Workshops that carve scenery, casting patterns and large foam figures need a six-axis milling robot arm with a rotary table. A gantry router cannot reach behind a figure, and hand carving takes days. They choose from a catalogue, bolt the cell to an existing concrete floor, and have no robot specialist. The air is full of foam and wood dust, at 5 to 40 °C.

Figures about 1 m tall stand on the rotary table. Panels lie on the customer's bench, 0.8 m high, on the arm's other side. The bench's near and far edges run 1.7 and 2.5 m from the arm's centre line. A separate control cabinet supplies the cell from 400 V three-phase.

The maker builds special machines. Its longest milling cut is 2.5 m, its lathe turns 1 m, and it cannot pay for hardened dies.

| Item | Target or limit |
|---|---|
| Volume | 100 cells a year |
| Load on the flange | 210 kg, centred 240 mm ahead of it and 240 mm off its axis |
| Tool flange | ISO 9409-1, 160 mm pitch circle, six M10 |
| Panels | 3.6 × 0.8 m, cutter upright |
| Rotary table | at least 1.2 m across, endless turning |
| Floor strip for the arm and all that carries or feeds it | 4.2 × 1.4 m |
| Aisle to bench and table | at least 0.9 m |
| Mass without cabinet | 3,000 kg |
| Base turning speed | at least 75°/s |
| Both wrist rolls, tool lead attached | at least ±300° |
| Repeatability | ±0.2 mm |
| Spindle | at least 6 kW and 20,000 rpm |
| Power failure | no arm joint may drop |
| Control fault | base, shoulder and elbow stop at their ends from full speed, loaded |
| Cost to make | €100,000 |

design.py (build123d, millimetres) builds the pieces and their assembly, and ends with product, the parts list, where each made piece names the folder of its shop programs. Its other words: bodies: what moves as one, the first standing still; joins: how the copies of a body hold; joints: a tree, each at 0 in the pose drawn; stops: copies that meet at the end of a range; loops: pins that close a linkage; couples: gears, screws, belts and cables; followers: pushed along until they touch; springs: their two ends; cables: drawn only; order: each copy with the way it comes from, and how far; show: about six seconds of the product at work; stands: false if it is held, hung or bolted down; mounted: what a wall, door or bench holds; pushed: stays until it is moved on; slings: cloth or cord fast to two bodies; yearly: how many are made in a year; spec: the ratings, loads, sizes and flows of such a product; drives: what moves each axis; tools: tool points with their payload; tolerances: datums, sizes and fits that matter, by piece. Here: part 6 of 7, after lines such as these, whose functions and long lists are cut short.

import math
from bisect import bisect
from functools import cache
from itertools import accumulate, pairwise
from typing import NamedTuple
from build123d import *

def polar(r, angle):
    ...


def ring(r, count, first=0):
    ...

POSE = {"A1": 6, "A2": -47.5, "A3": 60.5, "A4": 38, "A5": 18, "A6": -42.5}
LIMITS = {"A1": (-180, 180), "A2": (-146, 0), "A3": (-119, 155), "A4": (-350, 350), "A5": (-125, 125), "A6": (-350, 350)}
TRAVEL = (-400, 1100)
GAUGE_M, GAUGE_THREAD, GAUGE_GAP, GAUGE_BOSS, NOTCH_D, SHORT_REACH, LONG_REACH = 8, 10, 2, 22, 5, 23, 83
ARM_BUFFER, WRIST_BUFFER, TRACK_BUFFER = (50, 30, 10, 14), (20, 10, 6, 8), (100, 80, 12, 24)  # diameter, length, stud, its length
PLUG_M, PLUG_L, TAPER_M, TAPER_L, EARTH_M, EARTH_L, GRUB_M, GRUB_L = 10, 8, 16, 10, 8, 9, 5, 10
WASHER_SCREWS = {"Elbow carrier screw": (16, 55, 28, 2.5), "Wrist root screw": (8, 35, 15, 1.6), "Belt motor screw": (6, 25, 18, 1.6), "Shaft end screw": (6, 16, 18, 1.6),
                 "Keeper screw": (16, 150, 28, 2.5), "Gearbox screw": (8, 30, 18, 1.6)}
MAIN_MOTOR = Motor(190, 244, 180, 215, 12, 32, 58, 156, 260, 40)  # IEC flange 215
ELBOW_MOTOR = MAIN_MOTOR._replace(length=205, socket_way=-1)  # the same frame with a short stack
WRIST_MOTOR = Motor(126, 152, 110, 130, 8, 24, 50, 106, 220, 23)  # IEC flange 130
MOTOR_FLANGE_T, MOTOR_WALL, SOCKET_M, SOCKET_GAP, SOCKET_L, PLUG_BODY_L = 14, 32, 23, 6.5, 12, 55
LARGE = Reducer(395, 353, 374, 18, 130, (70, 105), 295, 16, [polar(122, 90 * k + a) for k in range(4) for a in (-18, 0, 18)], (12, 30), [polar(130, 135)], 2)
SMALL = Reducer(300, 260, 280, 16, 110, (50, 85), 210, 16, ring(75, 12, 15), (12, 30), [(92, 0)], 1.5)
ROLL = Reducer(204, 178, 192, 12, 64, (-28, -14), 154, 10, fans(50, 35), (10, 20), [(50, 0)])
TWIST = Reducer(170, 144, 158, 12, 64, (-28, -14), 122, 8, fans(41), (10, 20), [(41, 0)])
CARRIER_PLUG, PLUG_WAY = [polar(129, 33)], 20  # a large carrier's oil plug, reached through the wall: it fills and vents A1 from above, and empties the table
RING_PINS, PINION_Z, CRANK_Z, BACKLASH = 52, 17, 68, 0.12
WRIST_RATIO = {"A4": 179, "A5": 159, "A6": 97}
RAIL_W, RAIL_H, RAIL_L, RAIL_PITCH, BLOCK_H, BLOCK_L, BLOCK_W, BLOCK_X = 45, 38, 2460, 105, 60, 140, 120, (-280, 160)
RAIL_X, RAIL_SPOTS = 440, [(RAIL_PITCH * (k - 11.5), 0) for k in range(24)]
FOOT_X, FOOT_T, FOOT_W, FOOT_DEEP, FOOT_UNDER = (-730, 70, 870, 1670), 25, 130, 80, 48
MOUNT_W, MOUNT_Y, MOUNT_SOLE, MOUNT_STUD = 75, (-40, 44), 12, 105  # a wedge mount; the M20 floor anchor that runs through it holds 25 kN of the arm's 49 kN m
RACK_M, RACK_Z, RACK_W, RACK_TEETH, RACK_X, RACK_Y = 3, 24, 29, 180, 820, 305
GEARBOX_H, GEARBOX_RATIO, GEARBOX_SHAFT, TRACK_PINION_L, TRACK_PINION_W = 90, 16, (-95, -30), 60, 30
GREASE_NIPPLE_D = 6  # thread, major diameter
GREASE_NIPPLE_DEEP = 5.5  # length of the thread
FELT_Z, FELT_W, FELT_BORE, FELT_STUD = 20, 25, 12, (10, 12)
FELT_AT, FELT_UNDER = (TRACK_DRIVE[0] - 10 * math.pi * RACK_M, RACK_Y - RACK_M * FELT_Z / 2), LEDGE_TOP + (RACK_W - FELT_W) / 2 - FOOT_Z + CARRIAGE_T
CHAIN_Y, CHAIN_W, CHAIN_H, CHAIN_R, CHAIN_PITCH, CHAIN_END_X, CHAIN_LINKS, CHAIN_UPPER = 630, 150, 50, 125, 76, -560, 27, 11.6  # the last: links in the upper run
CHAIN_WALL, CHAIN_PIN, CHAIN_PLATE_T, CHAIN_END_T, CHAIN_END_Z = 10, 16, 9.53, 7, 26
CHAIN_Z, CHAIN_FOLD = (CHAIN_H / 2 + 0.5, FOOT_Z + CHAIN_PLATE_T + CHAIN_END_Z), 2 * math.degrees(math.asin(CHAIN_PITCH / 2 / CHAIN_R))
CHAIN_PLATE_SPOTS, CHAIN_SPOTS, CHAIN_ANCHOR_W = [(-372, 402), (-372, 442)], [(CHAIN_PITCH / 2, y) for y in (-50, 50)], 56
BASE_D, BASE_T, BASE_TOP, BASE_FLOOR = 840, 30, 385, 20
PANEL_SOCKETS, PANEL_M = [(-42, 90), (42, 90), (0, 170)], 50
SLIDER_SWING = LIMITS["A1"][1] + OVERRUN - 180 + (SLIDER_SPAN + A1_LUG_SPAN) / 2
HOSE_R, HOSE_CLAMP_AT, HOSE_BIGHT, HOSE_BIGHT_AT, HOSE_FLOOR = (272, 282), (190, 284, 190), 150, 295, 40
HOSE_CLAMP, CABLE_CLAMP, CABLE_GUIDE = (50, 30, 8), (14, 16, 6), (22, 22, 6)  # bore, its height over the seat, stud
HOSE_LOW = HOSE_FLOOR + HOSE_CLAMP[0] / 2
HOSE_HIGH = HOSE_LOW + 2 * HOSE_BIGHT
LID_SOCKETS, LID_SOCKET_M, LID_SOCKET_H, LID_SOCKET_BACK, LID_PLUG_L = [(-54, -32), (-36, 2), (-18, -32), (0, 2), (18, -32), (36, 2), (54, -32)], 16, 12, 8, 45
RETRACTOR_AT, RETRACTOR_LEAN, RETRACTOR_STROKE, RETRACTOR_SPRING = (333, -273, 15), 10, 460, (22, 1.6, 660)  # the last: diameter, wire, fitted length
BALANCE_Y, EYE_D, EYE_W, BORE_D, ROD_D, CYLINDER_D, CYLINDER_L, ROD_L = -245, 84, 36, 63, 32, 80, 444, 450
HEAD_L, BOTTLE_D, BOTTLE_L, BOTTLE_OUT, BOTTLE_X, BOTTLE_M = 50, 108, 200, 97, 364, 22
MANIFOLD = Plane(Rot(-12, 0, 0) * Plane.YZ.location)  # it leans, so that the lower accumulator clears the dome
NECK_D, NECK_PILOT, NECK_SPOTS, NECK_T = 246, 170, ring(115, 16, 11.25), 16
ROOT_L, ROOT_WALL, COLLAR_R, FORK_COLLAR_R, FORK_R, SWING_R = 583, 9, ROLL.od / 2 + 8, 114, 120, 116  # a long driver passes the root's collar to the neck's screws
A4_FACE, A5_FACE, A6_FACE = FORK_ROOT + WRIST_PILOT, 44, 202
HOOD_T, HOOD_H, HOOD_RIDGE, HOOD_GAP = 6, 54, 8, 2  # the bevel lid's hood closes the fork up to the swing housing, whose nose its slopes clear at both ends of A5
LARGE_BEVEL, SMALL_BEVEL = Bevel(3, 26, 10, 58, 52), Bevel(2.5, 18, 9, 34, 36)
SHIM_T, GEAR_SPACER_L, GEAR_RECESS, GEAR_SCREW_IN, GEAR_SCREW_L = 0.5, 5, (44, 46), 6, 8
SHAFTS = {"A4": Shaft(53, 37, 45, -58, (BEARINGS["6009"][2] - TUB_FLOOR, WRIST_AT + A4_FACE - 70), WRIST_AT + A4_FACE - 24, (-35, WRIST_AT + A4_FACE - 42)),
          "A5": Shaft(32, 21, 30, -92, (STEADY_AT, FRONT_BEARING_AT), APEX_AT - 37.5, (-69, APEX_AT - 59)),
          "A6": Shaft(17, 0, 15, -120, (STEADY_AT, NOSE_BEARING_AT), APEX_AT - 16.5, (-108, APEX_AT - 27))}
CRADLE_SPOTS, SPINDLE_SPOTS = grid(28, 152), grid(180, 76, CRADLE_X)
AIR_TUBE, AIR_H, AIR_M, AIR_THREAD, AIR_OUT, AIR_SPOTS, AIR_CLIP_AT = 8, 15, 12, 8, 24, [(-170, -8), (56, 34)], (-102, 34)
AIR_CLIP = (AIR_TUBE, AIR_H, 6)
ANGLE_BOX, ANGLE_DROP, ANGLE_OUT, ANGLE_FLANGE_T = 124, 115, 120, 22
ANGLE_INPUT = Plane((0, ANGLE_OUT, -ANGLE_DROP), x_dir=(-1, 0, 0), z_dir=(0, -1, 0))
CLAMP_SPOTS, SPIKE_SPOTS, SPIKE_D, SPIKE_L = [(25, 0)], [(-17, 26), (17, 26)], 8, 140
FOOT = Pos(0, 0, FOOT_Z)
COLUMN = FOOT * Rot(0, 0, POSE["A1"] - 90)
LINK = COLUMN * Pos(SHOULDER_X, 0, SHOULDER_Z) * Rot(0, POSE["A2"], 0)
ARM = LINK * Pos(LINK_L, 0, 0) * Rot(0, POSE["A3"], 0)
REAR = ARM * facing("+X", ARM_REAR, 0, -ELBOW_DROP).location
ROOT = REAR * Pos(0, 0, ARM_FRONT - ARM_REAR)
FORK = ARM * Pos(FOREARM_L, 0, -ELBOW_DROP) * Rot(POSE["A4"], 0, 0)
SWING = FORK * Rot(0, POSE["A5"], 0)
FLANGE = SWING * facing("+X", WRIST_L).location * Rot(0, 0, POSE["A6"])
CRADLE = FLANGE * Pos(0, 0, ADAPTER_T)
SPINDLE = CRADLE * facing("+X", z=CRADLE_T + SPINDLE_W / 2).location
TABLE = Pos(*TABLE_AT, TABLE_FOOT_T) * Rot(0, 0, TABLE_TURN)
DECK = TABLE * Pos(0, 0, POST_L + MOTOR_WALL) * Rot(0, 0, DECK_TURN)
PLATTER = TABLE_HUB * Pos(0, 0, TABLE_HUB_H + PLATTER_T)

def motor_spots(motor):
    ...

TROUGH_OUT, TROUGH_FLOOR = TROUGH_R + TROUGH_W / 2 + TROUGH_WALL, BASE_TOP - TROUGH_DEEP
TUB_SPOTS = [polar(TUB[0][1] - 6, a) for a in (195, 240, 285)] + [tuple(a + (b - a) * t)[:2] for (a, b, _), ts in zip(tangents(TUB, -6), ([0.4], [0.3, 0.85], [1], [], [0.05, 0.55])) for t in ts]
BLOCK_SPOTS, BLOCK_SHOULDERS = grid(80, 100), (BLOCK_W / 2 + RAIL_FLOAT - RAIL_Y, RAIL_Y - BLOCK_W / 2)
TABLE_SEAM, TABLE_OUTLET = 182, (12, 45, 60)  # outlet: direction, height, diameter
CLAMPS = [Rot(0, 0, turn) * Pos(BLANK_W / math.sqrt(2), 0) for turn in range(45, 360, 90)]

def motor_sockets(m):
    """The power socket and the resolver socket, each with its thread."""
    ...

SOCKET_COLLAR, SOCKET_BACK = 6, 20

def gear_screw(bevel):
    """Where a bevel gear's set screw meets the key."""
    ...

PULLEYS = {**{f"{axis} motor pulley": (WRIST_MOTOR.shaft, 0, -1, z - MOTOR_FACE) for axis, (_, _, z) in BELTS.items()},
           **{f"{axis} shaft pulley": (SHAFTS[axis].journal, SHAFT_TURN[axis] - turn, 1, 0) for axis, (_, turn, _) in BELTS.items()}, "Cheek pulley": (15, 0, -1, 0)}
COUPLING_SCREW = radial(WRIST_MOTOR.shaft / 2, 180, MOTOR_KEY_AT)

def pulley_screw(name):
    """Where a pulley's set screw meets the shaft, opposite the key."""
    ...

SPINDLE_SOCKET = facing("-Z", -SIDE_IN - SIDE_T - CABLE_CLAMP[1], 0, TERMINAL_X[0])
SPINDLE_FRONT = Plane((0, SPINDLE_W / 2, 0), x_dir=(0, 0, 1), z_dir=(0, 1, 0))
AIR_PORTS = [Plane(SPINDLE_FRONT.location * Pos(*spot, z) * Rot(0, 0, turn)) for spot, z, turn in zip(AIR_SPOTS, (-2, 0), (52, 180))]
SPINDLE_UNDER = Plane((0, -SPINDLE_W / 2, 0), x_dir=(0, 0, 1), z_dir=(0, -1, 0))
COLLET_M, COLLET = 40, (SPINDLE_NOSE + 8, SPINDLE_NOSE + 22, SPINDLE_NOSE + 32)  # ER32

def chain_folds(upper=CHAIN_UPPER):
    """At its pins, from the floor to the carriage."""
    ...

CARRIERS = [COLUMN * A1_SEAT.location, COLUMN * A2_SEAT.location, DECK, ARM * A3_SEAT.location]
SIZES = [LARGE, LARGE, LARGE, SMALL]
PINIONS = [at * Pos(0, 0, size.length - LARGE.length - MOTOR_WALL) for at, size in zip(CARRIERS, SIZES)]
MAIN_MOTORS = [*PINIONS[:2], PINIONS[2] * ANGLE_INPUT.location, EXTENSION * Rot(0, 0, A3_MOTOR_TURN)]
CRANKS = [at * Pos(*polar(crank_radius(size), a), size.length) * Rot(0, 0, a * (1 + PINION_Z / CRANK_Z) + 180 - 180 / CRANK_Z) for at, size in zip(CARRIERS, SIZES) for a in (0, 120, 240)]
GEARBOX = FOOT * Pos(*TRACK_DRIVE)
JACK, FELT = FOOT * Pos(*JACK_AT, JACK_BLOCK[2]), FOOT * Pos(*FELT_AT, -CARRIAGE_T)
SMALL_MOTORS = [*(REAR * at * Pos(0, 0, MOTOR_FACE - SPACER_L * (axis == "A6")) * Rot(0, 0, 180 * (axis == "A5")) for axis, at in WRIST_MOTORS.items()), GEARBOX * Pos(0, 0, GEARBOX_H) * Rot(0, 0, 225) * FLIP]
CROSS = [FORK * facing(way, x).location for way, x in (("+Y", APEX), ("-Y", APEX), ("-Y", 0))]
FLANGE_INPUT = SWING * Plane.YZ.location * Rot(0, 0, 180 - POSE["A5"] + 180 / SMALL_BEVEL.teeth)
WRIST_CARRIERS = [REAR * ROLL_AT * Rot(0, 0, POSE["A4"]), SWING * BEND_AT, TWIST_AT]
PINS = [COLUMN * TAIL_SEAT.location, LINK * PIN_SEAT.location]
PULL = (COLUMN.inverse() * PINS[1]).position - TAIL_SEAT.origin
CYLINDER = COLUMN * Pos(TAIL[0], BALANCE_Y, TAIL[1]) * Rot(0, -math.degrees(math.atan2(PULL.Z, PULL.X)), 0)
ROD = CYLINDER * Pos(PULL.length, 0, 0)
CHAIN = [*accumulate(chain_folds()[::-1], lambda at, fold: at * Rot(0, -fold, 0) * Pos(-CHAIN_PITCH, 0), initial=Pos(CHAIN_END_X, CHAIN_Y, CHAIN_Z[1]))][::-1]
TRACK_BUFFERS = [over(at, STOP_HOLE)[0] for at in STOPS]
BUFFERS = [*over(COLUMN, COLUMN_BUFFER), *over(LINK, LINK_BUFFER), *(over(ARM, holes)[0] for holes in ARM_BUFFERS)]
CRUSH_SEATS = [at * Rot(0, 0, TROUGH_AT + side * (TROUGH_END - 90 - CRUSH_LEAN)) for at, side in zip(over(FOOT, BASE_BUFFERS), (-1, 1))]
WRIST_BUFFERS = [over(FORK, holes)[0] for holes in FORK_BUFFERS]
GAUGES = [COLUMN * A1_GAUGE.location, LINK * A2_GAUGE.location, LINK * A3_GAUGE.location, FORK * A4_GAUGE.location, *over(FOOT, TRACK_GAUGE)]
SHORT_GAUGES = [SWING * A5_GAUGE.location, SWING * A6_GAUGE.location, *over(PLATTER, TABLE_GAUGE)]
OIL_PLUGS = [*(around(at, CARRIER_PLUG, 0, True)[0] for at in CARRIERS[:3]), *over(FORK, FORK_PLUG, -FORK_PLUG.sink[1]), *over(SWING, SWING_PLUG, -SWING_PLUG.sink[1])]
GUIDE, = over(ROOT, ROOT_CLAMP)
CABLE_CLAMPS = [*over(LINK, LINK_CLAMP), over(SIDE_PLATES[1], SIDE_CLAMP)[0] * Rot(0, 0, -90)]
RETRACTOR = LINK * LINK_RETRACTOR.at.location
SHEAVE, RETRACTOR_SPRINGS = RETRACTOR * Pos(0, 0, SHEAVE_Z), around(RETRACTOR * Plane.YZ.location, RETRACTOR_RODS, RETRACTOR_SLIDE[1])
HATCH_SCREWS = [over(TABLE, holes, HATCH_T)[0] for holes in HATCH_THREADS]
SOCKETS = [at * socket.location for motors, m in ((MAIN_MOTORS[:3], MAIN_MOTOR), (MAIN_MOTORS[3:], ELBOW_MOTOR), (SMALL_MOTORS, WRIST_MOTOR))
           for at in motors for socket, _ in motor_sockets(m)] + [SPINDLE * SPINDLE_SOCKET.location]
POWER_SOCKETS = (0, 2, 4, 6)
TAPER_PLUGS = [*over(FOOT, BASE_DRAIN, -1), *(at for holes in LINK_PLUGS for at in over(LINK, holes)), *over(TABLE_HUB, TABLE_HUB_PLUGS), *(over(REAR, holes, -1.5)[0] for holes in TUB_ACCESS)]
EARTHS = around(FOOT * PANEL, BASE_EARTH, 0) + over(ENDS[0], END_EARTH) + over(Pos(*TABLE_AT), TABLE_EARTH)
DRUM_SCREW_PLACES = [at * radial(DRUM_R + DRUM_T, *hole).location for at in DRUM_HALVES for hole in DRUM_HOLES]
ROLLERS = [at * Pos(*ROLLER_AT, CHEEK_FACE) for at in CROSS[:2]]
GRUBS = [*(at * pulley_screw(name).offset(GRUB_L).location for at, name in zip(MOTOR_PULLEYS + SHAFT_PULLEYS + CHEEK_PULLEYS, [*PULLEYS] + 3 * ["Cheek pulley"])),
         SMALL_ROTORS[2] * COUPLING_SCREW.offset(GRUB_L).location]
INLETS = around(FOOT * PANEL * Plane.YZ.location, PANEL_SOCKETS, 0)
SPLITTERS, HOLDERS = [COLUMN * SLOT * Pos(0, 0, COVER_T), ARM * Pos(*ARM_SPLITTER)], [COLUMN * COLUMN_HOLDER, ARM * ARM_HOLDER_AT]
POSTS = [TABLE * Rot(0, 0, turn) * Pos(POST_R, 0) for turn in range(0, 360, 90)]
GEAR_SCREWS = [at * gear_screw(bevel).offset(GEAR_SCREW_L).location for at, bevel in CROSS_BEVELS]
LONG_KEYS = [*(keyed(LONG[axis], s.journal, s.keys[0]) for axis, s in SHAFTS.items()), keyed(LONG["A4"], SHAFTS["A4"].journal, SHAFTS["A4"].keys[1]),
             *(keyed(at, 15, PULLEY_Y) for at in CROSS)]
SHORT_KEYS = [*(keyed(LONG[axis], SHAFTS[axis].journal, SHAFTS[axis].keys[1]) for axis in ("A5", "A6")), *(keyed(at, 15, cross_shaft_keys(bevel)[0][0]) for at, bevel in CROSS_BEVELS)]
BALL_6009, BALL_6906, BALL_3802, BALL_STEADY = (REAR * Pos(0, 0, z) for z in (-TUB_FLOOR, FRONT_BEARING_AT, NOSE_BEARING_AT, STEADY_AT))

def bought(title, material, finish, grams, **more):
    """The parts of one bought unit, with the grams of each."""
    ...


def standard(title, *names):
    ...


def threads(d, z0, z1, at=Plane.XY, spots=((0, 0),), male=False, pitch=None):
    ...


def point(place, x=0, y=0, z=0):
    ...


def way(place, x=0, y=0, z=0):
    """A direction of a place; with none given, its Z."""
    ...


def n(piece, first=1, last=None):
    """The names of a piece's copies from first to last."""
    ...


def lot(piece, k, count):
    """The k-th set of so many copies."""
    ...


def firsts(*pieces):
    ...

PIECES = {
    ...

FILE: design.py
    **bought("mitre bevel gear module 3, 26 teeth, hardened, long hub, bored to order, 30 H7 with keyway 5 JS9", "alloy steel", "steel", {"A5 driving bevel": 560}),
    **bought("mitre bevel gear module 3, 26 teeth, hardened, bore 15, keyway 5 JS9", "alloy steel", "steel", {"A5 driven bevel": 480}),
    **bought("mitre bevel gear module 2.5, 18 teeth, hardened, bore 15, keyway 5 JS9", "alloy steel", "steel", {"A6 bevel": 130}),
    **bought("needle bearing HK3012", "bearing steel", "steel", {"Rear needle bearing": 23}),
    **bought("needle bearing HK5012", "bearing steel", "steel", {"Pinion bearing": 44}),
    **bought("double-row angular ball bearing 3802-2RS", "bearing steel", "steel", {"Nose bearing inner ring": 3, "Nose bearing outer ring": 7}),
    **bought("ball bearing 6009-2RS", "bearing steel", "steel", {"Rear bearing inner ring": 80, "Rear bearing outer ring": 165}),
    **bought("ball bearing 6906-2RS", "bearing steel", "steel", {"Front bearing inner ring": 17, "Front bearing outer ring": 33}),
    **bought("ball bearing 6812-2RS", "bearing steel", "steel", {"Swing bearing inner ring": 35, "Swing bearing outer ring": 70}),
    **bought("internal circlip DIN472 42 x 1.75", "spring steel", "blackened steel", {"Circlip": 5}, flexible=True),
    **bought("internal circlip DIN472 47 x 1.75", "spring steel", "blackened steel", {"Front circlip": 7}, flexible=True),
    **bought("internal spiral retaining ring without lugs, for bore 24, groove 25.2 x 1.3", "spring steel", "blackened steel", {"Nose circlip": 1}, flexible=True),
    **bought("external circlip DIN471 30 x 1.5", "spring steel", "blackened steel", {"Shaft circlip": 3}, flexible=True),
    **bought("shim ring DIN988 15 x 21 x 0.5", "steel", "steel", {"Gear shim": 0.7}),
    **bought("shim ring 30 x 35 x 0.5", "steel", "steel", {"Front shim": 1}),
    **bought("ground spacer ring 15 x 17.5 x 5", "steel", "steel", {"Gear spacer": 2.5}),
    **{name: {"bought": f"cap screw with captive hardened washer, M{d} x {length}, washer {washer}, class 10.9", "material": "steel", "finish": "blackened steel",
              "threads": threads(d, 0, t - length, male=True)} for name, (d, length, washer, t) in WASHER_SCREWS.items()},
    **bought("parallel key DIN6885 A 5 x 5 x 18", "steel C45", "steel", {"Key": 3}),
    **bought("parallel key DIN6885 A 5 x 5 x 16", "steel C45", "steel", {"Short key": 3}),
    **bought("parallel key DIN6885 A 6 x 6 x 20", "steel C45", "steel", {"Flange key": 5}),
    **bought("parallel key DIN6885 A 10 x 8 x 40", "steel C45", "steel", {"Extension key": 24}),
    **bought("polystyrene foam block, part carved", "foam", "white plastic", {"Foam blank": 1300}),
    **standard("BEARING 6004", "Shaft bearing inner ring", "Shaft bearing outer ring"),  # the sealed kind, 2RS
    # Screws that carry a joint are of class 10.9, those on the wrist's outputs 12.9; these and all set screws go in with thread locker
    **standard("ISO2338 20x40", "Base pin"), **standard("ISO2338 10x24", "Tool pin"), **standard("ISO4032 M20", "Foot nut"), **standard("ISO4017 M24x90", "Foot bolt"),
    **bought("diamond locating pin 12 x 30, hardened", "steel", "steel", {"Carrier pin": 21}),
    **bought("diamond locating pin 10 x 20, hardened", "steel", "steel", {"Wrist pin": 10}), **bought("diamond locating pin 20 x 36, hardened", "steel", "steel", {"Base diamond pin": 68}),
    **standard("ISO2338 10x30", "Table pin"), **standard("ISO2338 8x40", "Rack pin"),
    **standard("ISO4026 M5x8", "Gear screw"), **standard("ISO4026 M8x25", "Jack screw"), **standard("ISO4762 M5x8", "Hatch screw"),
    **standard("ISO4026 M8x8", "Set screw"), **standard("ISO4026 M5x10", "Hub screw"), **standard("ISO10642 M5x16", "Trunnion screw"), **standard("ISO4762 M3x8", "Board screw"),
    **standard("ISO4762 M5x12", "Bellows screw", "Retainer screw", "Hand hole screw"), **standard("ISO4762 M5x16", "Bevel lid screw", "Box lid screw", "Pinion guard screw"),
    **standard("ISO4762 M6x12", "Guard screw"), **standard("ISO4762 M6x40", "Roller screw"),
    **standard("ISO4762 M6x16", "Cover screw", "Strap screw"), **standard("ISO4762 M6x20", "Harness screw", "Side plate screw", "Retractor screw"), **standard("ISO4762 M6x30", "Motor plate screw"),
    **standard("ISO4762 M8x16", "Chain screw", "Panel screw"), **standard("ISO4762 M8x25", "Spindle screw", "Small motor screw", "Bracket screw"), **standard("ISO4762 M8x35", "Rack screw", "Jack block screw", "Buffer seat screw"),
    **standard("ISO4762 M8x30", "Belt housing screw", "Wrist case screw", "Tool flange screw"),
    **standard("ISO4762 M8x90", "Spacer screw"), **standard("ISO4762 M10x25", "Adapter screw"),
    **standard("ISO4762 M10x45", "Fork screw"), **standard("ISO4762 M10x35", "Cradle screw"), **standard("ISO4762 M10x80", "Swing screw"),
    **standard("ISO4762 M12x30", "Carriage screw"), **standard("ISO4762 M12x35", "Main motor screw", "Angle gearbox screw", "Platter screw"),
    **standard("ISO4762 M12x45", "Rail screw"), **standard("ISO4762 M12x55", "Case screw", "Clamp screw"), **standard("ISO4762 M16x60", "Carrier screw", "Deck screw"),
}
for seal in ("Large main seal", "Elbow main seal"):
    PIECES[seal].update(material="rubber FKM", finish="black rubber")
PIECES["Felt pinion"].update(material="felt", finish="grey felt")
PIECES["Retractor sheave"].update(material="PA6", finish="black plastic")
PIECES["Retractor spring"].update(material="spring steel", finish="blackened steel")
for piece, tapped in {
    "Large reducer carrier": threads(16, 0, 30, spots=LARGE.bolts) + threads(PLUG_M, 0, PLUG_L + 3, spots=CARRIER_PLUG), "Elbow reducer carrier": threads(16, 0, 30, spots=SMALL.bolts),
    "A4 reducer carrier": threads(10, 0, -22, spots=ROLL.bolts), "A6 reducer carrier": threads(8, 0, -22, spots=TWIST.bolts),
    **{f"{kind} motor stator": [t for (at, d), pitch in zip(motor_sockets(m), (1.5, 1)) for t in threads(d, 0, SOCKET_L, at, male=True, pitch=pitch)]
       for kind, m in (("Main", MAIN_MOTOR), ("Elbow", ELBOW_MOTOR))},
    "Small motor stator": [t for at, d in motor_sockets(WRIST_MOTOR) for t in threads(d, 0, SOCKET_L, at, male=True, pitch=1)],
    "Spindle case": threads(8, 0, -18, SPINDLE_UNDER, SPINDLE_SPOTS) + threads(SOCKET_M, 0, SOCKET_L, SPINDLE_SOCKET, male=True, pitch=1)
                    + threads(AIR_CLIP[2], 0, -10, SPINDLE_FRONT, [AIR_CLIP_AT]) + [t for port in AIR_PORTS for t in threads(AIR_M, 0, -AIR_THREAD - 4, port, pitch=1.5)],
    "Air elbow": threads(AIR_M, 0, -AIR_THREAD, male=True, pitch=1.5),
    "Spindle shaft": threads(COLLET_M, *COLLET[:2], male=True, pitch=1.5), "Collet nut": threads(COLLET_M, COLLET[0], COLLET[1] + 3, pitch=1.5),
    "Motor plug": threads(SOCKET_M, 0, SOCKET_L + 1, pitch=1), "Power plug": threads(MAIN_MOTOR.power_socket, 0, SOCKET_L + 1, pitch=1.5),
    "Supply plug": threads(PANEL_M, 0, SOCKET_L + 1, pitch=1.5), "Socket nut": threads(PANEL_M, 0, 6, pitch=1.5),
    "Panel socket": threads(PANEL_M, 0, -SOCKET_BACK, male=True, pitch=1.5) + threads(PANEL_M, SOCKET_COLLAR, SOCKET_COLLAR + SOCKET_L, male=True, pitch=1.5),
    "Track gearbox case": threads(8, GEARBOX_H, GEARBOX_H - 20, spots=ring(WRIST_MOTOR.pcd / 2, 4)), "Guide block": threads(12, BLOCK_H, BLOCK_H - 22, spots=BLOCK_SPOTS),
    "Balancer cylinder": threads(BOTTLE_M, BOTTLE_X, BOTTLE_X + 22, MANIFOLD, [(0, -BOTTLE_OUT), (0, BOTTLE_OUT)], pitch=1.5),
    "Felt pinion axle": threads(FELT_STUD[0], 0, FELT_STUD[1], male=True), "Grease nipple": threads(GREASE_NIPPLE_D, -GREASE_NIPPLE_DEEP, 0, male=True),
    "Angle gearbox case": threads(MAIN_MOTOR.screw, 0, ANGLE_FLANGE_T, ANGLE_INPUT, motor_spots(MAIN_MOTOR)),
    "Accumulator": threads(BOTTLE_M, 0, -16, male=True, pitch=1.5), "Levelling foot": threads(20, FOOT_UNDER, MOUNT_STUD, male=True),
    **{name: threads(stud, 0, -length, male=True) for name, (*_, stud, length) in (("Buffer", ARM_BUFFER), ("Wrist buffer", WRIST_BUFFER), ("Track buffer", TRACK_BUFFER))},
    **{name: threads(stud, 0, -stud, male=True) for name, (*_, stud) in (("Hose clamp", HOSE_CLAMP), ("Cable clamp", CABLE_CLAMP), ("Cable guide", CABLE_GUIDE), ("Tube clip", AIR_CLIP))},
    **{name: threads(GAUGE_M, 0, -GAUGE_THREAD, male=True) for name in ("Gauge cartridge", "Short gauge cartridge")},
    **{name: threads(GRUB_M, 0, GEAR_SCREW_L, gear_screw(bevel)) for name, bevel in (("A5 driven bevel", LARGE_BEVEL), ("A6 bevel", SMALL_BEVEL))},
    **{name: threads(GRUB_M, 0, GRUB_L + 2, pulley_screw(name)) for name in PULLEYS},
    "Shaft coupling": threads(GRUB_M, 0, GRUB_L, COUPLING_SCREW), "Drag chain end": threads(8, -CHAIN_END_Z, CHAIN_END_T - CHAIN_END_Z, spots=CHAIN_SPOTS),
    "Taper plug": threads(TAPER_M, 0, -TAPER_L, male=True, pitch=1.5), "Earth stud": threads(EARTH_M, 0, -EARTH_L, male=True), "Blank screw": threads(SPIKE_D, -0.4 * SPIKE_L, -SPIKE_L, male=True, pitch=-3.6),
    "Oil plug": threads(PLUG_M, 0, -PLUG_L, male=True), "Lid socket nut": threads(LID_SOCKET_M, 0, 3, pitch=1.5), "Lid plug": threads(12, 0, -7, male=True, pitch=1),
    "Lid socket": threads(LID_SOCKET_M, 0, LID_SOCKET_H, male=True, pitch=1.5) + threads(12, LID_SOCKET_H, LID_SOCKET_H - 9, pitch=1),
}.items():
    PIECES[piece]["threads"] = tapped


PLUGS = [f"Power plug-{k // 2 + 1}" if k in POWER_SOCKETS else f"Motor plug-{k + 1 - sum(j < k for j in POWER_SOCKETS)}" for k in range(len(SOCKETS))]


def motor(kind, k):
    """A motor's fixed parts."""
    return [f"{kind} motor {part}-{k}" for part in ("stator", "brake", "resolver")]


def both_rings(bearing, k=1):
    return [f"{bearing} bearing {side} ring-{k}" for side in ("inner", "outer")]


def hollow_shaft(name):
    """Its copies from the rear."""
    return [f"{name} stub-1", f"{name}-1", f"{name} sleeve-1", f"{name}-2", f"{name} nose-1"]


class Drive:
    """The copies of a main drive."""

    def __init__(self, k, name, motor_on):
        kind, frame, j = ("Large", "Main", k) if k < 4 else ("Elbow", "Elbow", 1)
        self.k, self.name, self.motor_on, self.back = k, name, motor_on, way(CARRIERS[k - 1], z=-1)
        self.case = [f"{kind} reducer case-{j}", f"{kind} main seal-{j}", *lot(f"{kind} main bearing", j, 2)]
        self.carrier = [f"{kind} reducer carrier-{j}", *lot(f"{kind} cycloid disc", j, 2)]
        self.cranks, self.seal, self.pinion, self.rotor = lot(f"{kind} reducer crank", j, 3), f"Input seal-{k}", f"Input pinion-{k}" if k < 4 else "Elbow pinion-1", f"{frame} motor rotor-{j}"
        self.case_screws = lot("Case screw", k, LARGE.screws)[:SIZES[k - 1].screws]
        self.carrier_screws = lot("Carrier screw" if k < 4 else "Elbow carrier screw", j, 12)
        self.motor, self.motor_screws, self.plugs = motor(frame, j), lot("Main motor screw", k, 4), PLUGS[2 * k - 2:2 * k]
        self.cord, self.pin, self.in_carrier = f"{kind} pilot seal-{j}", f"Carrier pin-{k}", f"Oil plug-{k}" if k < 4 else "Pinion bearing-1"
        self.input = "table pinion" if name == "table" else f"{name} rotor"
        self.case_side = [*self.case, self.cord, *self.case_screws]
        self.motor_side = [*self.carrier, self.seal, self.pin, self.in_carrier, *self.carrier_screws, *self.motor, *self.motor_screws, *self.plugs]


DRIVES = D1, D2, TURN, D3 = Drive(1, "A1", "column"), Drive(2, "A2", "column"), Drive(3, "table", "floor"), Drive(4, "A3", "arm")
CROSS_SHAFTS = ["Short cross shaft-1", "Long cross shaft-1", "Long cross shaft-2"]
CROSS_GEARS, CROSS_BODIES = ["A5 driven bevel-1", "A6 bevel-2", "A6 bevel-3"], ["A5 cross shaft", "A6 cross shaft", "A6 pivot shaft"]
LINKS, CHAIN_BODIES = n("Drag chain", 1, CHAIN_LINKS), ["floor", *(f"chain {k}" for k in range(1, CHAIN_LINKS + 1)), "carriage"]

BODIES = {
    "floor": ["Side beam-1"],
    "carriage": [*firsts("Carriage", "Stop dog", "Track gearbox case", "Pinion guard", "Chain bracket", "Left bellows", "Right bellows", "Base", "Front drum guard", "Rear drum guard",
                         "Connector panel", "Earth stud", "Hose clamp", "Taper plug"), *n("Guide block", 1, 4), *n("Carriage screw", 1, 18), *n("Pinion guard screw", 1, 3), *n("Bracket screw", 1, 2),
                 *n("Guard strap", 1, 2), *n("Gearbox screw", 1, 4), *n("Bellows screw", 7, 12), "Drag chain end-2", *n("Chain screw", 3, 4), *firsts("Base pin", "Base diamond pin"), *n("Foot bolt", 1, 8),
                 *n("Guard screw", 1, 10), *n("Panel screw", 1, 2), *n("Panel socket", 1, 3), *n("Socket nut", 1, 3), *n("Supply plug", 1, 3), *motor("Small", 4), *n("Small motor screw", 1, 4),
                 *n("A1 buffer", 1, 2), *n("Buffer seat", 1, 2), *n("Buffer seat screw", 1, 2),
                 "Gauge cartridge-5", *firsts("Jack block", "Jack screw", "Felt pinion axle"), *n("Jack block screw", 1, 2), *n("Grease nipple", 1, 5), *PLUGS[14:16], *D1.case_side],
    **{name: [link] for name, link in zip(CHAIN_BODIES[1:], LINKS)},
    "A1 stop": ["Stop slider-1"],
    "track pinion": ["Track pinion-1", "Track gearbox output-1", "Set screw-6"],
    "track rotor": ["Small motor rotor-4", "Track gearbox input-1"],
    "felt pinion": ["Felt pinion-1"],
    "column": [*firsts("Column", "Balancer pin", "Pin keeper", "Keeper screw", "Slot cover", "Harness splitter", "Conduit holder", "Resolver box", "Resolver board", "Box lid", "Gauge cartridge"),
               "Buffer-1", *n("Hose clamp", 2, 3), *(name for k in (1, 3, 5) for name in lot("Harness screw", k, 2)), *n("Board screw", 1, 4), *n("Box lid screw", 1, 4),
               *n("Lid socket", 1, 7), *n("Lid socket nut", 1, 7), *n("Lid plug", 1, 7), *D1.motor_side, *D2.motor_side],
    "link": ["Link-1", "Balancer pin-2", "Pin keeper-2", "Keeper screw-2", "Buffer-2", "Cable clamp-1", *n("Gauge cartridge", 2, 3), *n("Taper plug", 2, 5), *D2.case_side, *D3.case_side,
             "Retractor frame-1", *n("Retractor spring", 1, 2), *n("Retractor screw", 1, 4)],
    "retractor": ["Retractor slide-1"],
    "retractor sheave": ["Retractor sheave-1"],
    "balancer cylinder": ["Balancer cylinder-1", *n("Accumulator", 1, 2)],
    "balancer rod": ["Balancer rod-1"],
    "arm": [*firsts("Arm housing", "Belt housing", "Motor plate", "Motor spacer", "Wrist root", "A4 reducer case", "Rear bearing outer ring", "A4 belt", "A5 belt"), "Harness splitter-2",
            "Conduit holder-2", *lot("Harness screw", 2, 2), *lot("Harness screw", 4, 2), *n("Buffer", 3, 4), *n("Belt housing screw", 1, 8), *n("Motor plate screw", 1, len(TUB_SPOTS)),
            *(name for k in (1, 2, 3) for name in motor("Small", k)), *n("Belt motor screw", 1, 8), *n("Spacer screw", 1, 4), *PLUGS[8:14], *n("Wrist root screw", 1, 16),
            *lot("Wrist case screw", 1, 12), "Bearing retainer-1", *n("Retainer screw", 1, 3), "Hand hole cover-1", *n("Hand hole screw", 1, 3), "Cable guide-1",
            *n("Taper plug", 9, 10), *D3.motor_side],
    "fork": [*firsts("Wrist fork", "A4 reducer carrier", "A5 reducer case", "Front bearing outer ring", "Lid gasket", "Bevel lid", "Wide belt cover", "Narrow belt cover", "Trunnion",
                     "Swing bearing inner ring"), *n("Fork screw", 1, 12), *lot("Wrist case screw", 2, 12), *n("Shaft bearing outer ring", 1, 6), *n("Circlip", 1, 3), *n("Cheek belt", 1, 2),
             *n("Bevel lid screw", 1, 4), *n("Cover screw", 1, 24), *n("Trunnion screw", 1, 6), "Oil plug-4", "Front circlip-1", *n("Tension roller hub", 1, 2), *n("Roller screw", 1, 2),
             "Wrist pin-1", *n("Wrist buffer", 1, 2), "Gauge cartridge-4"],
    "swing": [*firsts("Swing housing", "A5 reducer carrier", "A6 reducer case", "Swing bearing outer ring"), "Shaft bearing outer ring-7", "Circlip-4", "Oil plug-5", *n("Swing screw", 1, 12),
              *lot("Wrist case screw", 3, 12), "Wrist pin-2", *n("Short gauge cartridge", 1, 2)],

    "flange": [*firsts("Tool flange", "A6 reducer carrier", "Spindle adapter", "Spindle cradle", "Spindle case"), PLUGS[16], *n("Tool flange screw", 1, 12), *n("Adapter screw", 1, 6),
               *n("Tool pin", 1, 3), *n("Cradle screw", 1, 4), *n("Spindle screw", 1, 4), "Wrist pin-3", "Cable clamp-2",
               *firsts("Upper side plate", "Lower side plate", "Spindle strap", "Tube clip"), *n("Side plate screw", 1, 6), *n("Strap screw", 1, 2), *n("Air elbow", 1, 2)],
    "spindle": firsts("Spindle shaft", "Collet", "Collet nut", "Cutter"),
    "platter": [*firsts("Platter", "Table hub", "Foam blank"), *n("Platter screw", 1, 16), *n("Taper plug", 6, 8), *n("Blank clamp", 1, 4), *n("Clamp screw", 1, 4),
                *n("Blank screw", 1, 8), *n("Table pin", 5, 6), "Short gauge cartridge-3", *TURN.case_side],
    **{f"{d.name} rotor": [d.rotor, d.pinion, f"Set screw-{d.k}", *(["Pinion extension-1", "Extension key-1", "Set screw-5"] if d is D3 else [])] for d in (D1, D2, D3)},
    "table pinion": ["Angle gearbox output-1", TURN.pinion, "Set screw-3"],
    "table rotor": [TURN.rotor, "Angle gearbox input-1"],
    **{f"{d.name} crank {j}": [crank] for d in DRIVES for j, crank in enumerate(d.cranks, 1)},
    "A4 rotor": ["Small motor rotor-1", "A4 motor pulley-1", "Hub screw-1"],
    "A5 rotor": ["Small motor rotor-2", "A5 motor pulley-1", "Hub screw-2"],
    "outer shaft": [*hollow_shaft("Outer shaft"), *firsts("A4 shaft pulley", "A4 reducer input", "Rear bearing inner ring", "Rear needle bearing", "Large steady bearing outer ring", "Key"), "Key-4", "Hub screw-3"],
    "middle shaft": [*hollow_shaft("Middle shaft"), *firsts("A5 shaft pulley", "A5 driving bevel", "Front bearing inner ring", "Front shim", "Shaft circlip", "Nose bearing outer ring", "Nose circlip", "Short key"),
                     "Key-2", "Hub screw-4", *firsts("Large steady bearing inner ring", "Small steady bearing outer ring")],
    "inner shaft": [*firsts("Inner shaft", "Shaft coupling", "A6 bevel", "Nose bearing inner ring", "Gear spacer", "Shaft end screw"), "Small motor rotor-3", "Key-3", "Short key-2",
                    "Small steady bearing inner ring-1", "Hub screw-9"],
    **{name: [shaft, gear, f"Cheek pulley-{k}", f"Hub screw-{k + 4}", f"Key-{k + 4}", f"Short key-{k + 2}", f"Gear shim-{k}", f"Gear screw-{k}", *lot("Shaft bearing inner ring", k, 2)]
       for k, (name, shaft, gear) in enumerate(zip(CROSS_BODIES, CROSS_SHAFTS, CROSS_GEARS), 1)},
    "A5 input": ["A5 reducer input-1", "Cheek pulley-4", "Hub screw-8"],
    "A5 roller": ["Tension roller-1"],
    "A6 roller": ["Tension roller-2"],
    "A6 input": ["A6 reducer input-1", "Flange shaft-1", "A6 bevel-4", "Flange key-1", "Short key-6", "Gear shim-4", "Gear screw-4", "Shaft bearing inner ring-7"],
}

# The bed and the table's frame are MAG welded and stress relieved; then the seats of the rails, the rack and the deck are milled and drilled in line
WELDS = [*((cross, side) for cross in n("Cross beam", 1, 5) for side in n("Side beam", 1, 2)), ("Floating rail bar-1", "Side beam-1"), ("Rail bar-1", "Side beam-2"),
         ("Rack ledge-1", "Rail bar-1"), ("Chain anchor-1", "Side beam-2"),
         *((end, side) for end in n("End plate", 1, 2) for side in n("Side beam", 1, 2)), ("Stop post-1", "Cross beam-2"), ("Stop post-2", "Cross beam-4"),
         *((foot, f"Side beam-{k}") for k in (1, 2) for foot in lot("Foot bracket", k, 4) + lot("Foot gusset", k, 8)),
         *((gusset, f"Foot bracket-{k}") for k in range(1, 9) for gusset in lot("Foot gusset", k, 2)), *((post, "Table foot-1") for post in n("Table post", 1, 4)),
         *pairwise(hollow_shaft("Outer shaft")), *pairwise(hollow_shaft("Middle shaft")), *zip(n("A1 buffer", 1, 2), n("Buffer seat", 1, 2))]
# Seals, pins, keys and the bearings' fast rings are pressed; the O-rings are stretched into their grooves
PRESSED = [(D1.pin, "Column-1"), (D2.pin, "Column-1"), (D3.pin, "Arm housing-1"), (TURN.pin, "Table deck-1"),
           *((d.seal, d.carrier[0]) for d in DRIVES), ("Pinion bearing-1", D3.carrier[0]), *((d.cord, d.case[0]) for d in DRIVES),
           ("Balancer pin-1", "Column-1"), ("Balancer pin-2", "Link-1"), *((pin, "Carriage-1") for pin in firsts("Base pin", "Base diamond pin")), *((pin, "Rack ledge-1") for pin in n("Rack pin", 1, 2)),
           ("Tool pin-1", "Tool flange-1"), *((pin, "Spindle adapter-1") for pin in n("Tool pin", 2, 3)), *zip(n("Table pin", 1, 6), n("Table post", 1, 4) + 2 * ["Table hub-1"]),
           *((f"Wrist pin-{k}", f"{axis} reducer carrier-1") for k, axis in enumerate(SHAFTS, 1)),
           *((piece, "Outer shaft stub-1") for piece in firsts("Key", "Rear bearing inner ring", "Rear needle bearing")), ("Key-4", "Outer shaft nose-1"), ("Key-2", "Middle shaft stub-1"),
           ("Large steady bearing inner ring-1", "Middle shaft sleeve-1"), *((piece, "Middle shaft nose-1") for piece in firsts("Short key", "Nose bearing outer ring")),
           *((piece, shaft) for name, shaft in zip(("inner shaft", "A6 input", *CROSS_BODIES), firsts("Inner shaft", "Flange shaft") + CROSS_SHAFTS)
             for piece in BODIES[name] if piece.startswith(("Key", "Short key", "Flange key", "Shaft bearing", "Small steady"))),
           ("Rear bearing outer ring-1", "Belt housing-1"), ("Front bearing outer ring-1", "Wrist fork-1"), ("Swing bearing outer ring-1", "Swing housing-1"),
           *zip(n("Shaft bearing outer ring", 1, 7), 4 * ["Wrist fork-1"] + 2 * ["Trunnion-1"] + ["Swing housing-1"])]


def hinge(name, on, moves, place, **axis):
    reach = {"range": [end - POSE[name] for end in LIMITS[name]]} if name in LIMITS else {}
    return {"name": name, "type": "hinge", "on": on, "moves": moves or name, "at": point(place), "axis": way(place, **axis), **reach}


# The ranges are the controller's; A2, A3 and A5 meet their buffers within 5 degrees beyond them, and A1 7 degrees beyond
JOINTS = [
    {"name": "track", "type": "slide", "on": "floor", "moves": "carriage", "at": point(FOOT), "axis": [1, 0, 0], "range": list(TRAVEL)},
    hinge("A1", "carriage", "column", COLUMN * Pos(0, 0, BASE_TOP)), hinge("A2", "column", "link", LINK, y=1), hinge("A3", "link", "arm", ARM, y=1),
    hinge("A4", "arm", "fork", FORK * Pos(A4_FACE, 0), x=1), hinge("A5", "fork", "swing", SWING, y=1), hinge("A6", "swing", "flange", FLANGE),
    hinge("spindle", "flange", None, SPINDLE), hinge("table", "floor", "platter", DECK),
    hinge("balancer swing", "column", "balancer cylinder", CYLINDER, y=1),
    {"name": "balancer stroke", "type": "slide", "on": "balancer cylinder", "moves": "balancer rod", "at": point(ROD), "axis": way(ROD, x=1),
     "range": [ROD_L + 66 - PULL.length, ROD_L + BOTTLE_X + 12 - PULL.length]},
    hinge("track pinion", "carriage", None, GEARBOX), hinge("track rotor", "carriage", None, SMALL_MOTORS[3], z=-1), hinge("felt pinion", "carriage", None, FELT * Pos(0, 0, FELT_UNDER)),
    *(hinge(f"{d.name} rotor", d.motor_on, None, MAIN_MOTORS[d.k - 1]) for d in DRIVES), hinge("table pinion", "floor", None, PINIONS[2]),
    *(hinge(f"{d.name} crank {j + 1}", d.motor_on, None, CRANKS[3 * d.k - 3 + j]) for d in DRIVES for j in range(3)),
    hinge("A4 rotor", "arm", None, SMALL_MOTORS[0]), hinge("A5 rotor", "arm", None, SMALL_MOTORS[1]),
    hinge("outer shaft", "arm", None, REAR), hinge("middle shaft", "fork", None, BALL_6906), hinge("inner shaft", "fork", None, BALL_6906),
    *(hinge(name, on, None, at) for name, on, at in zip(CROSS_BODIES, ("fork", "fork", "swing"), CROSS)), hinge("A5 input", "fork", None, FORK, y=1), hinge("A6 input", "swing", None, FLANGE_INPUT),
    hinge("A5 roller", "fork", None, ROLLERS[0]), hinge("A6 roller", "fork", None, ROLLERS[1]),
    {"name": "retractor", "type": "slide", "on": "link", "moves": "retractor", "at": point(SHEAVE), "axis": way(RETRACTOR, x=1), "range": [0, RETRACTOR_STROKE]},
    hinge("retractor sheave", "retractor", None, SHEAVE),
    {**hinge("A1 stop", "carriage", None, FOOT * Pos(0, 0, TROUGH_FLOOR)), "range": [-SLIDER_SWING, SLIDER_SWING], "lifts_off": True},
    *({**hinge(name, on, None, at, y=1), "range": [-1 - fold, math.ceil(CHAIN_FOLD) - fold], "limp": True} for (on, name), at, fold in zip(pairwise(CHAIN_BODIES), CHAIN[1:-1], chain_folds())),
]


def couple(follows, drive, follower, driver, **how):
    return {"follows": follows, "drive": drive, "between": [follower, driver], **how}


COUPLES = [
    couple("track pinion", "track", "Track pinion-1", "Rack-1", ratio=360 / (math.pi * RACK_M * RACK_Z)),
    couple("felt pinion", "track", "Felt pinion-1", "Rack-1", ratio=360 / (math.pi * RACK_M * FELT_Z)),
    couple("track rotor", "track pinion", "Track gearbox input-1", "Track gearbox output-1", ratio=GEARBOX_RATIO, unit=True),
    *(couple(f"{d.name} crank 1", d.name, d.cranks[0], (d.case if d in (D2, TURN) else d.carrier)[0], ratio=-RING_PINS if d is D2 else RING_PINS, unit=True) for d in DRIVES),
    *(couple(d.input, f"{d.name} crank 1", d.pinion, d.cranks[0], ratio=-CRANK_Z / PINION_Z) for d in DRIVES),
    *(couple(f"{d.name} crank {j}", d.input, d.cranks[j - 1], d.pinion, ratio=-PINION_Z / CRANK_Z) for d in DRIVES for j in (2, 3)),
    couple("table rotor", "table pinion", "Angle gearbox input-1", "Angle gearbox output-1", ratio=1, unit=True),
    couple("outer shaft", "A4", "A4 reducer input-1", "A4 reducer carrier-1", ratio=-WRIST_RATIO["A4"], unit=True),
    couple("A4 rotor", "outer shaft", "A4 motor pulley-1", "A4 shaft pulley-1", belt="A4 belt-1"),
    couple("A5 input", "A5", "A5 reducer input-1", "A5 reducer carrier-1", ratio=-WRIST_RATIO["A5"], unit=True),
    couple("A5 cross shaft", "A5 input", "Cheek pulley-1", "Cheek pulley-4", belt="Cheek belt-1"),
    couple("middle shaft", "A5 cross shaft", "A5 driving bevel-1", "A5 driven bevel-1", ratio=1),
    couple("A5 rotor", "middle shaft", "A5 motor pulley-1", "A5 shaft pulley-1", belt="A5 belt-1"),
    couple("A6 input", "A6", "A6 reducer input-1", "A6 reducer carrier-1", ratio=-WRIST_RATIO["A6"], unit=True),
    couple("A6 pivot shaft", "A6 input", "A6 bevel-3", "A6 bevel-4", ratio=-1),
    couple("A6 cross shaft", "A6 pivot shaft", "Cheek pulley-2", "Cheek pulley-3", belt="Cheek belt-2"),
    couple("inner shaft", "A6 cross shaft", "A6 bevel-1", "A6 bevel-2", ratio=1),
    *(couple(f"{axis} roller", f"{axis} cross shaft", f"Tension roller-{k}", f"Cheek pulley-{k}", belt=f"Cheek belt-{k}", crossed=True) for k, axis in enumerate(("A5", "A6"), 1)),
]

ABOVE, BELOW, AHEAD, BEHIND = [0, 0, 1], [0, 0, -1], way(REAR), way(REAR, z=-1)


def put(names, side=ABOVE, travel=150):
    return {"put": [names] if isinstance(names, str) else names, "from": way(side) if isinstance(side, Location) else side, "travel": travel}


def led(name, *moves):
    return {"put": [name], "path": list(moves)}


def group(name, steps, side=ABOVE, travel=400):
    return [{"group": name, "steps": steps}, put(f"@{name}", side, travel)]


def each(piece, places, first, last=None):
    return [put(f"{piece}-{k}", places[k - 1], 40) for k in range(first, (last or first) + 1)]


def key(k, short=False):
    return put(f"{'Short key' if short else 'Key'}-{k}", way((SHORT_KEYS if short else LONG_KEYS)[k - 1], x=1), 12)


def reducer_steps(d):
    bench = [put(d.case + d.carrier + d.cranks), put(d.cord, CARRIERS[d.k - 1], 50), put(d.in_carrier, d.back), put(d.seal, d.back)]
    return [*group(f"{d.name} reducer", bench, d.back, 250), put(d.case_screws, d.back)]


def motor_steps(d):
    side, ahead = way(PINIONS[d.k - 1], x=-1), PINIONS[d.k - 1]
    extension = [put("Pinion extension-1", ahead), put("Set screw-5", side, 30), put("Extension key-1", way(ahead, x=1), 30)] if d is D3 else []
    bench = [put([*d.motor, d.rotor]), *extension, put(d.pinion, ahead), put(f"Set screw-{d.k}", side, 30)]
    return [put(d.carrier_screws, d.back, 350), *group(f"{d.name} motor", bench, d.back, 500), put(d.motor_screws, d.back, 300), put(d.plugs, SOCKETS[2 * d.k - 1], 30)]


def cross_steps(k):
    """A cross shaft with its bearings, shim and keys."""
    at = CROSS[k - 1]
    return [put(CROSS_SHAFTS[k - 1]), put(both_rings("Shaft", 2 * k - 1), way(at, z=-1)), put(both_rings("Shaft", 2 * k), at), put(f"Gear shim-{k}", way(at, z=-1)), key(k + 4), key(k + 2, True)]


def gear_group(k):
    """A bevel gear with its set screw started."""
    return {"group": f"bevel {k}", "steps": [put([*CROSS_GEARS, "A6 bevel-4"][k - 1]), *each("Gear screw", GEAR_SCREWS, k)]}


def wrist_reducer_steps(k, side):
    unit = [f"A{k + 3} reducer {part}-1" for part in ("case", "carrier", "input")]
    return [*group(f"A{k + 3} reducer", [put(unit), put(f"Wrist pin-{k}", WRIST_CARRIERS[k - 1])], side), put(lot("Wrist case screw", k, 12), side)]


def rail_screws(covered):
    """Those that lie under a block, or the others."""
    return [name for name, (x, _) in zip(n("Rail screw", 1, 2 * len(RAIL_SPOTS)), 2 * RAIL_SPOTS) if any(abs(RAIL_X + x - at) < BLOCK_L / 2 + 12 for at in BLOCK_X) == covered]


def cheek_steps(k, far):
    """A cheek's belt slides onto the far pulley; the rear pulley and the roller slide into it."""
    at = CROSS[k - 1]
    return [put(f"Cheek pulley-{far}", at), *each("Hub screw", GRUBS, far + 4), put(f"Cheek belt-{k}", at), put(f"Cheek pulley-{k}", at), *each("Hub screw", GRUBS, k + 4),
            put([f"Tension roller hub-{k}", f"Tension roller-{k}"], at), put(f"Roller screw-{k}", at)]


NEAR, FAR, LEFT, RIGHT = [0, -1, 0], [0, 1, 0], [-1, 0, 0], [1, 0, 0]
HATCH_WAY = way(DECK, y=1)
ORDER = [
    # the track
    put(n("Cross beam", 1, 5)), put("Side beam-1", NEAR), put("Side beam-2", FAR), put(firsts("Rail bar", "Floating rail bar")), put("Rack ledge-1"), put(n("Stop post", 1, 2)), put("Chain anchor-1", FAR),
    put("End plate-1", LEFT), put("End plate-2", RIGHT), put(n("Foot bracket", 1, 4), NEAR), put(n("Foot bracket", 5, 8), FAR), put(n("Foot gusset", 1, 16)), *each("Earth stud", EARTHS, 2),
    put(n("Levelling foot", 1, 8), BELOW), put(n("Foot nut", 1, 8)),
    *(put([f"Rail-{k}", *lot("Guide block", k, 2)]) for k in (1, 2)), put(rail_screws(False)),
    {**put(rail_screws(True)), "aside": {name: [-BLOCK_L - 30, 0, 0] for name in n("Guide block", 1, 4)}}, put("Rack-1"), put(n("Rack screw", 1, 9) + n("Rack pin", 1, 2)),
    *each("Track buffer", TRACK_BUFFERS, 1, 2),
    *group("carriage plate", [put("Carriage-1"), put("Stop dog-1", BELOW), put(n("Carriage screw", 17, 18)), put(firsts("Base pin", "Base diamond pin")),
                              put("Pinion guard-1", BELOW), put(n("Pinion guard screw", 1, 3), BELOW), put(firsts("Felt pinion axle", "Felt pinion"), BELOW)]),
    put(n("Carriage screw", 1, 16)), put(n("Grease nipple", 1, 5)), put("Jack block-1"), put(n("Jack block screw", 1, 2)),
    *group("track gearbox", [put(firsts("Track gearbox case", "Track gearbox output", "Track gearbox input")), put("Track pinion-1", BELOW), put("Set screw-6", LEFT, 30)]),
    put("Jack screw-1", NEAR, 40), put(n("Gearbox screw", 1, 4)),
    put([*motor("Small", 4), "Small motor rotor-4"]), put(n("Small motor screw", 1, 4), ABOVE, 300), put(PLUGS[14:16], SOCKETS[14], 30),
    put("Left bellows-1"), put("Right bellows-1"), put(n("Bellows screw", 1, 3) + n("Bellows screw", 10, 12), RIGHT, 15), put(n("Bellows screw", 4, 9), LEFT, 15),
    put("Chain bracket-1"), put(n("Bracket screw", 1, 2)), put(LINKS[1::2] + n("Drag chain end", 1, 2), FAR, 300), {"put": LINKS[::2], "in_place": "opened"},
    put(n("Chain screw", 1, 2), ABOVE, 40), put(n("Chain screw", 3, 4), BELOW, 40),
    # base and column
    put("Base-1"), put(n("Foot bolt", 1, 8)), put("Gauge cartridge-5"), *each("Taper plug", TAPER_PLUGS, 1),
    *(step for k, at in enumerate(CRUSH_SEATS, 1) for step in group(f"crush tube {k}", [put(f"Buffer seat-{k}"), put(f"A1 buffer-{k}", way(at, x=1), 30)], ABOVE, 150)),
    put([*n("Buffer seat screw", 1, 2), "Stop slider-1", "Hose clamp-1"]), *reducer_steps(D1),
    *group("rotating column", [put("Column-1"), *each("Carrier pin", CARRIERS, 1, 2), put("Balancer pin-1", PINS[0]), put("Gauge cartridge-1", ABOVE, 90), put(n("Hose clamp", 2, 3), BELOW),
                               put("Conduit holder-1"), put(lot("Harness screw", 3, 2))]), *motor_steps(D1),
    *group("rear guard", [put("Rear drum guard-1"), put(n("Guard strap", 1, 2)), *each("Guard screw", DRUM_SCREW_PLACES, 4, 5)], FAR, 450), *each("Guard screw", DRUM_SCREW_PLACES, 1, 3),
    *group("panel", [put("Connector panel-1"), put(n("Panel socket", 1, 3), INLETS[0]), put(n("Socket nut", 1, 3), way(INLETS[0], z=-1))], INLETS[0], 150),
    put(n("Panel screw", 1, 2), ABOVE, 300), put(n("Supply plug", 1, 3), INLETS[0], 30), *each("Earth stud", EARTHS, 1),
    put("Front drum guard-1", NEAR, 450), *each("Guard screw", DRUM_SCREW_PLACES, 6, 10),
    # link and arm
    *group("link arm", [put("Link-1"), put("Balancer pin-2", PINS[1]), *each("Buffer", BUFFERS, 2), *(put(f"Gauge cartridge-{k}", GAUGES[k - 1], 90) for k in (2, 3)),
                        {"put": [*firsts("Retractor frame", "Retractor slide", "Retractor sheave"), *n("Retractor spring", 1, 2)], "path": [way(RETRACTOR, z=1), way(RETRACTOR, x=-1300)]},
                        put(n("Retractor screw", 1, 4), RETRACTOR), put(n("Taper plug", 2, 5), PINS[1]), *reducer_steps(D2), *reducer_steps(D3)], PINS[1]), *motor_steps(D2), led("Buffer-1", [0, 0, 16], way(PINS[1], z=120)),
    *group("elbow", [put("Arm housing-1"), *each("Carrier pin", CARRIERS, D3.k)], D3.back, 300), *each("Buffer", BUFFERS, 3, 4), *motor_steps(D3),
    *group("counterbalance", [put(firsts("Balancer cylinder", "Balancer rod")), put(n("Accumulator", 1, 2), way(CYLINDER, x=-1))], PINS[0]),
    put(n("Pin keeper", 1, 2), PINS[0]), put(n("Keeper screw", 1, 2), PINS[0]),
    put("Belt housing-1", BEHIND), put(n("Belt housing screw", 1, 8), BEHIND), put("Wrist root-1", AHEAD),
    *(led(name, way(ROOT, z=60), way(ROOT, x / 2, y / 2, ROOT_L)) for name, (x, y) in zip(n("Wrist root screw", 1, 16), NECK_SPOTS)),
    # the hollow shafts go in one by one, each with one fit in view; the reducer and the fork slide over their ends
    *group("outer shaft set", [*(put(name, AHEAD) for name in hollow_shaft("Outer shaft")), put(both_rings("Rear"), BEHIND), put("Rear needle bearing-1", BEHIND), key(1), key(4)], BEHIND, 1300),
    put("Bearing retainer-1", BEHIND), put(n("Retainer screw", 1, 3), BEHIND), *wrist_reducer_steps(1, AHEAD),
    *group("middle shaft set", [*(put(name, AHEAD) for name in hollow_shaft("Middle shaft")), put(both_rings("Large steady"), BEHIND, 650), put(both_rings("Nose"), AHEAD),
                                put("Nose circlip-1", AHEAD)], AHEAD, 1300),
    *group("fork body", [put("Wrist fork-1"), put(both_rings("Front"), BEHIND), put("Front circlip-1", BEHIND), *each("Oil plug", OIL_PLUGS, 4), put("Gauge cartridge-4", AHEAD, 90)], AHEAD),
    put(n("Fork screw", 1, 12), AHEAD, 450), put("Front shim-1", AHEAD, 400), led("Short key-1", way(SHORT_KEYS[0], x=6), way(REAR, z=400)), put("A5 driving bevel-1", AHEAD, 400),
    put("Shaft circlip-1", AHEAD, 400),
    # pulleys, belts and the inner shaft; each motor's pulley is led into its belt through the hand hole
    put("A4 shaft pulley-1", BEHIND), put("Hub screw-3", GRUBS[2]), put("A4 belt-1", BEHIND),
    led("Key-2", way(LONG_KEYS[1], x=12), way(REAR, z=-100)), put("A5 shaft pulley-1", BEHIND), put("Hub screw-4", GRUBS[3]), put("A5 belt-1", BEHIND), *each("Taper plug", TAPER_PLUGS, 9, 10),
    *group("inner shaft set", [put("Inner shaft-1"), put(both_rings("Small steady"), BEHIND, 650), key(3)], BEHIND, 1300),
    put("Gear spacer-1", AHEAD, 400), led("Short key-2", way(SHORT_KEYS[1], x=6), way(REAR, z=400)), put("A6 bevel-1", AHEAD, 400), put("Shaft end screw-1", AHEAD, 400),
    put("Motor plate-1", BEHIND), put(n("Motor plate screw", 1, len(TUB_SPOTS)), BEHIND), put("Motor spacer-1", BEHIND),
    *(step for k, (hub, grub) in enumerate(zip(firsts("A4 motor pulley", "A5 motor pulley", "Shaft coupling"), (1, 2, 9)), 1)
      for step in group(f"wrist motor {k}", [put([*motor("Small", k), f"Small motor rotor-{k}"]), put(hub, AHEAD), *each("Hub screw", GRUBS, grub)], BEHIND)),
    put(n("Belt motor screw", 1, 8) + n("Spacer screw", 1, 4), BEHIND, 350), put("Hand hole cover-1", BEHIND, 350), put(n("Hand hole screw", 1, 3), BEHIND, 350),
    *(put(PLUGS[k], SOCKETS[k], 40) for k in range(8, 14)),
    # the wrist; its bevel rooms are packed with grease, its covers go on with liquid gasket, and the faces that carry torque stay dry
    *(step for k in (1, 2) for step in (gear_group(k), put(f"@bevel {k}", AHEAD, 400), *group(f"cross shaft {k}", cross_steps(k), CROSS[k - 1]), put(f"Circlip-{k}", CROSS[k - 1]))),
    *(led(name, way(FORK, x=HOOD_GAP), way(FORK, z=220)) for name in firsts("Lid gasket", "Bevel lid")), put(n("Bevel lid screw", 1, 4), AHEAD, 300), *each("Wrist buffer", WRIST_BUFFERS, 1, 2),
    *group("swing body", [put("Swing housing-1"), *each("Oil plug", OIL_PLUGS, 5), *each("Short gauge cartridge", SHORT_GAUGES, 1, 2),
                          gear_group(4), led("@bevel 4", way(FLANGE, z=-15), way(CROSS[2], z=150)), put(both_rings("Swing"), CROSS[2]),
                          *group("flange shaft set", [put("Flange shaft-1"), put(both_rings("Shaft", 7), FLANGE), put("Gear shim-4", way(FLANGE, z=-1)),
                                                      put("Flange key-1", way(FLANGE_INPUT, x=1), 12), key(6, True)], FLANGE), put("Circlip-4", FLANGE)], FLANGE),
    *wrist_reducer_steps(2, CROSS[0]), put(n("Swing screw", 1, 12), CROSS[0]),
    *group("trunnion set", [put("Trunnion-1"), *group("cross shaft 3", cross_steps(3), CROSS[2]), put("Circlip-3", CROSS[2]), put("A6 bevel-3", CROSS[0]),
                            *each("Gear screw", GEAR_SCREWS, 3)], CROSS[2]),
    put(n("Trunnion screw", 1, 6), CROSS[2]), *cheek_steps(1, 4), *cheek_steps(2, 3),
    put("Wide belt cover-1", CROSS[0]), put(lot("Cover screw", 1, 12), CROSS[0]), put("Narrow belt cover-1", CROSS[1]), put(lot("Cover screw", 2, 12), CROSS[1]),
    *wrist_reducer_steps(3, FLANGE), put("Tool flange-1", FLANGE), put(n("Tool flange screw", 1, 12), FLANGE),
    # the harness and the resolver box
    put("Slot cover-1", ABOVE, 60), put("Harness splitter-1", ABOVE, 60), put("Resolver box-1"),
    *(led(name, [0, 0, 60], way(SPLITTERS[0], x=250)) for name in lot("Harness screw", 1, 2)), put(lot("Harness screw", 5, 2)),
    put("Resolver board-1"), put(n("Board screw", 1, 4)), *group("socket lid", [put("Box lid-1"), put(n("Lid socket", 1, 7), BELOW), put(n("Lid socket nut", 1, 7))], ABOVE, 150),
    put(n("Box lid screw", 1, 4)), put(n("Lid plug", 1, 7), ABOVE, 30), put("Harness splitter-2", SPLITTERS[1]), put(lot("Harness screw", 2, 2), SPLITTERS[1]),
    put("Conduit holder-2", HOLDERS[1]), put(lot("Harness screw", 4, 2), HOLDERS[1]),
    # the spindle
    put("Tool pin-1", FLANGE), put("Spindle adapter-1", FLANGE), put(n("Adapter screw", 1, 6) + n("Tool pin", 2, 3), FLANGE),
    *group("milling head", [put(firsts("Spindle case", "Spindle shaft")), put("Spindle cradle-1", way(FLANGE, z=-1)), put(n("Spindle screw", 1, 4), way(FLANGE, z=-1)),
                            put("Upper side plate-1", way(CRADLE, y=1)), put("Lower side plate-1", way(CRADLE, y=-1)), put(n("Side plate screw", 1, 6), way(FLANGE, z=-1)),
                            put("Spindle strap-1", FLANGE), put(n("Strap screw", 1, 2), FLANGE), put([*n("Air elbow", 1, 2), "Tube clip-1"], FLANGE)], FLANGE),
    put(n("Cradle screw", 1, 4), FLANGE), put(PLUGS[16], SOCKETS[16], 30), put("Collet-1", SPINDLE), put("Collet nut-1", SPINDLE), put("Cutter-1", SPINDLE),
    *each("Cable clamp", CABLE_CLAMPS, 1, 2), put("Cable guide-1", GUIDE, 40),
    # the table
    *group("rotary table", [
        put("Table foot-1"), put(n("Table post", 1, 4)), put(n("Table pin", 1, 4)), *each("Earth stud", EARTHS, 3),
        *group("table drive", [put("Table hub-1"), put(n("Taper plug", 6, 8) + n("Table pin", 5, 6)), *reducer_steps(TURN),
                               *group("deck", [put("Table deck-1"), put(TURN.pin)], BELOW, 150), put(TURN.carrier_screws, BELOW),
                               *group("angle gearbox", [put(firsts("Angle gearbox case", "Angle gearbox output", "Angle gearbox input")), put(TURN.pinion),
                                                        put("Set screw-3", way(PINIONS[2], x=-1), 30)], BELOW), put(n("Angle gearbox screw", 1, 4), BELOW, 250)]),
        put(n("Deck screw", 1, 4)), put("Table shell-1", ABOVE, 500), put("Grommet-1", way(TABLE * Rot(0, 0, TABLE_OUTLET[0]), x=1), 30),
        put([*TURN.motor, TURN.rotor], HATCH_WAY, 500), put(TURN.motor_screws, HATCH_WAY, 400), put(TURN.plugs, SOCKETS[4], 20),
        put("Table hatch-1", HATCH_WAY), *each("Hatch screw", HATCH_SCREWS, 1, 4),
        *(put(n("Guard screw", 11 + 3 * k, 13 + 3 * k), way(at, x=1), 30) for k, at in enumerate(POSTS)), put("Platter-1"), put([*n("Platter screw", 1, 16), "Short gauge cartridge-3"])], NEAR),
    put("Foam blank-1", RIGHT, 400), put(n("Blank clamp", 1, 4)), put(n("Clamp screw", 1, 4)),
    *(put(lot("Blank screw", k, 2), way(PLATTER * at, x=1)) for k, at in enumerate(CLAMPS, 1)),
]


def via(body, place, *stations):
    """A cable's stations on a body: x, y, z in a place, and the way that it runs there."""
    return [[body, point(place, *s[:3]), way(place, *Vector(s[3:]).normalized())] for s in stations]


def plugged(body, place, length=PLUG_BODY_L):
    return via(body, place, (0, 0, length, 0, 0, -1))


def cable(d, *stretches, finish="black rubber"):
    return {"d": d, "finish": finish, "through": [station for stretch in stretches for station in stretch]}


def in_chain(y, z=0):
    """From the cabinet's side through every link."""
    stations = [("floor", CHAIN[0], -40), *((name, at, CHAIN_PITCH / 2) for name, at in zip(CHAIN_BODIES, CHAIN)), ("carriage", CHAIN[-1], CHAIN_PITCH + CHAIN_H / 2)]
    return [via(name, at, (x, y, z, 1, 0, 0))[0] for name, at, x in stations]


def in_drum(body, angle, z, ahead, up=0, out=0):
    """The hose's lower run lies nearer the pedestal than its upper run."""
    low, high = HOSE_R
    return via(body, FOOT * Rot(0, 0, angle), (low + (high - low) * (z - HOSE_LOW) / (HOSE_HIGH - HOSE_LOW) + out, 0, z, 0, ahead, up))


def in_bight(turn):
    ahead, up = polar(1, turn)
    return in_drum("column", HOSE_BIGHT_AT + math.degrees(2 * HOSE_BIGHT * up / sum(HOSE_R)), HOSE_LOW + HOSE_BIGHT * (1 - ahead), ahead, up)
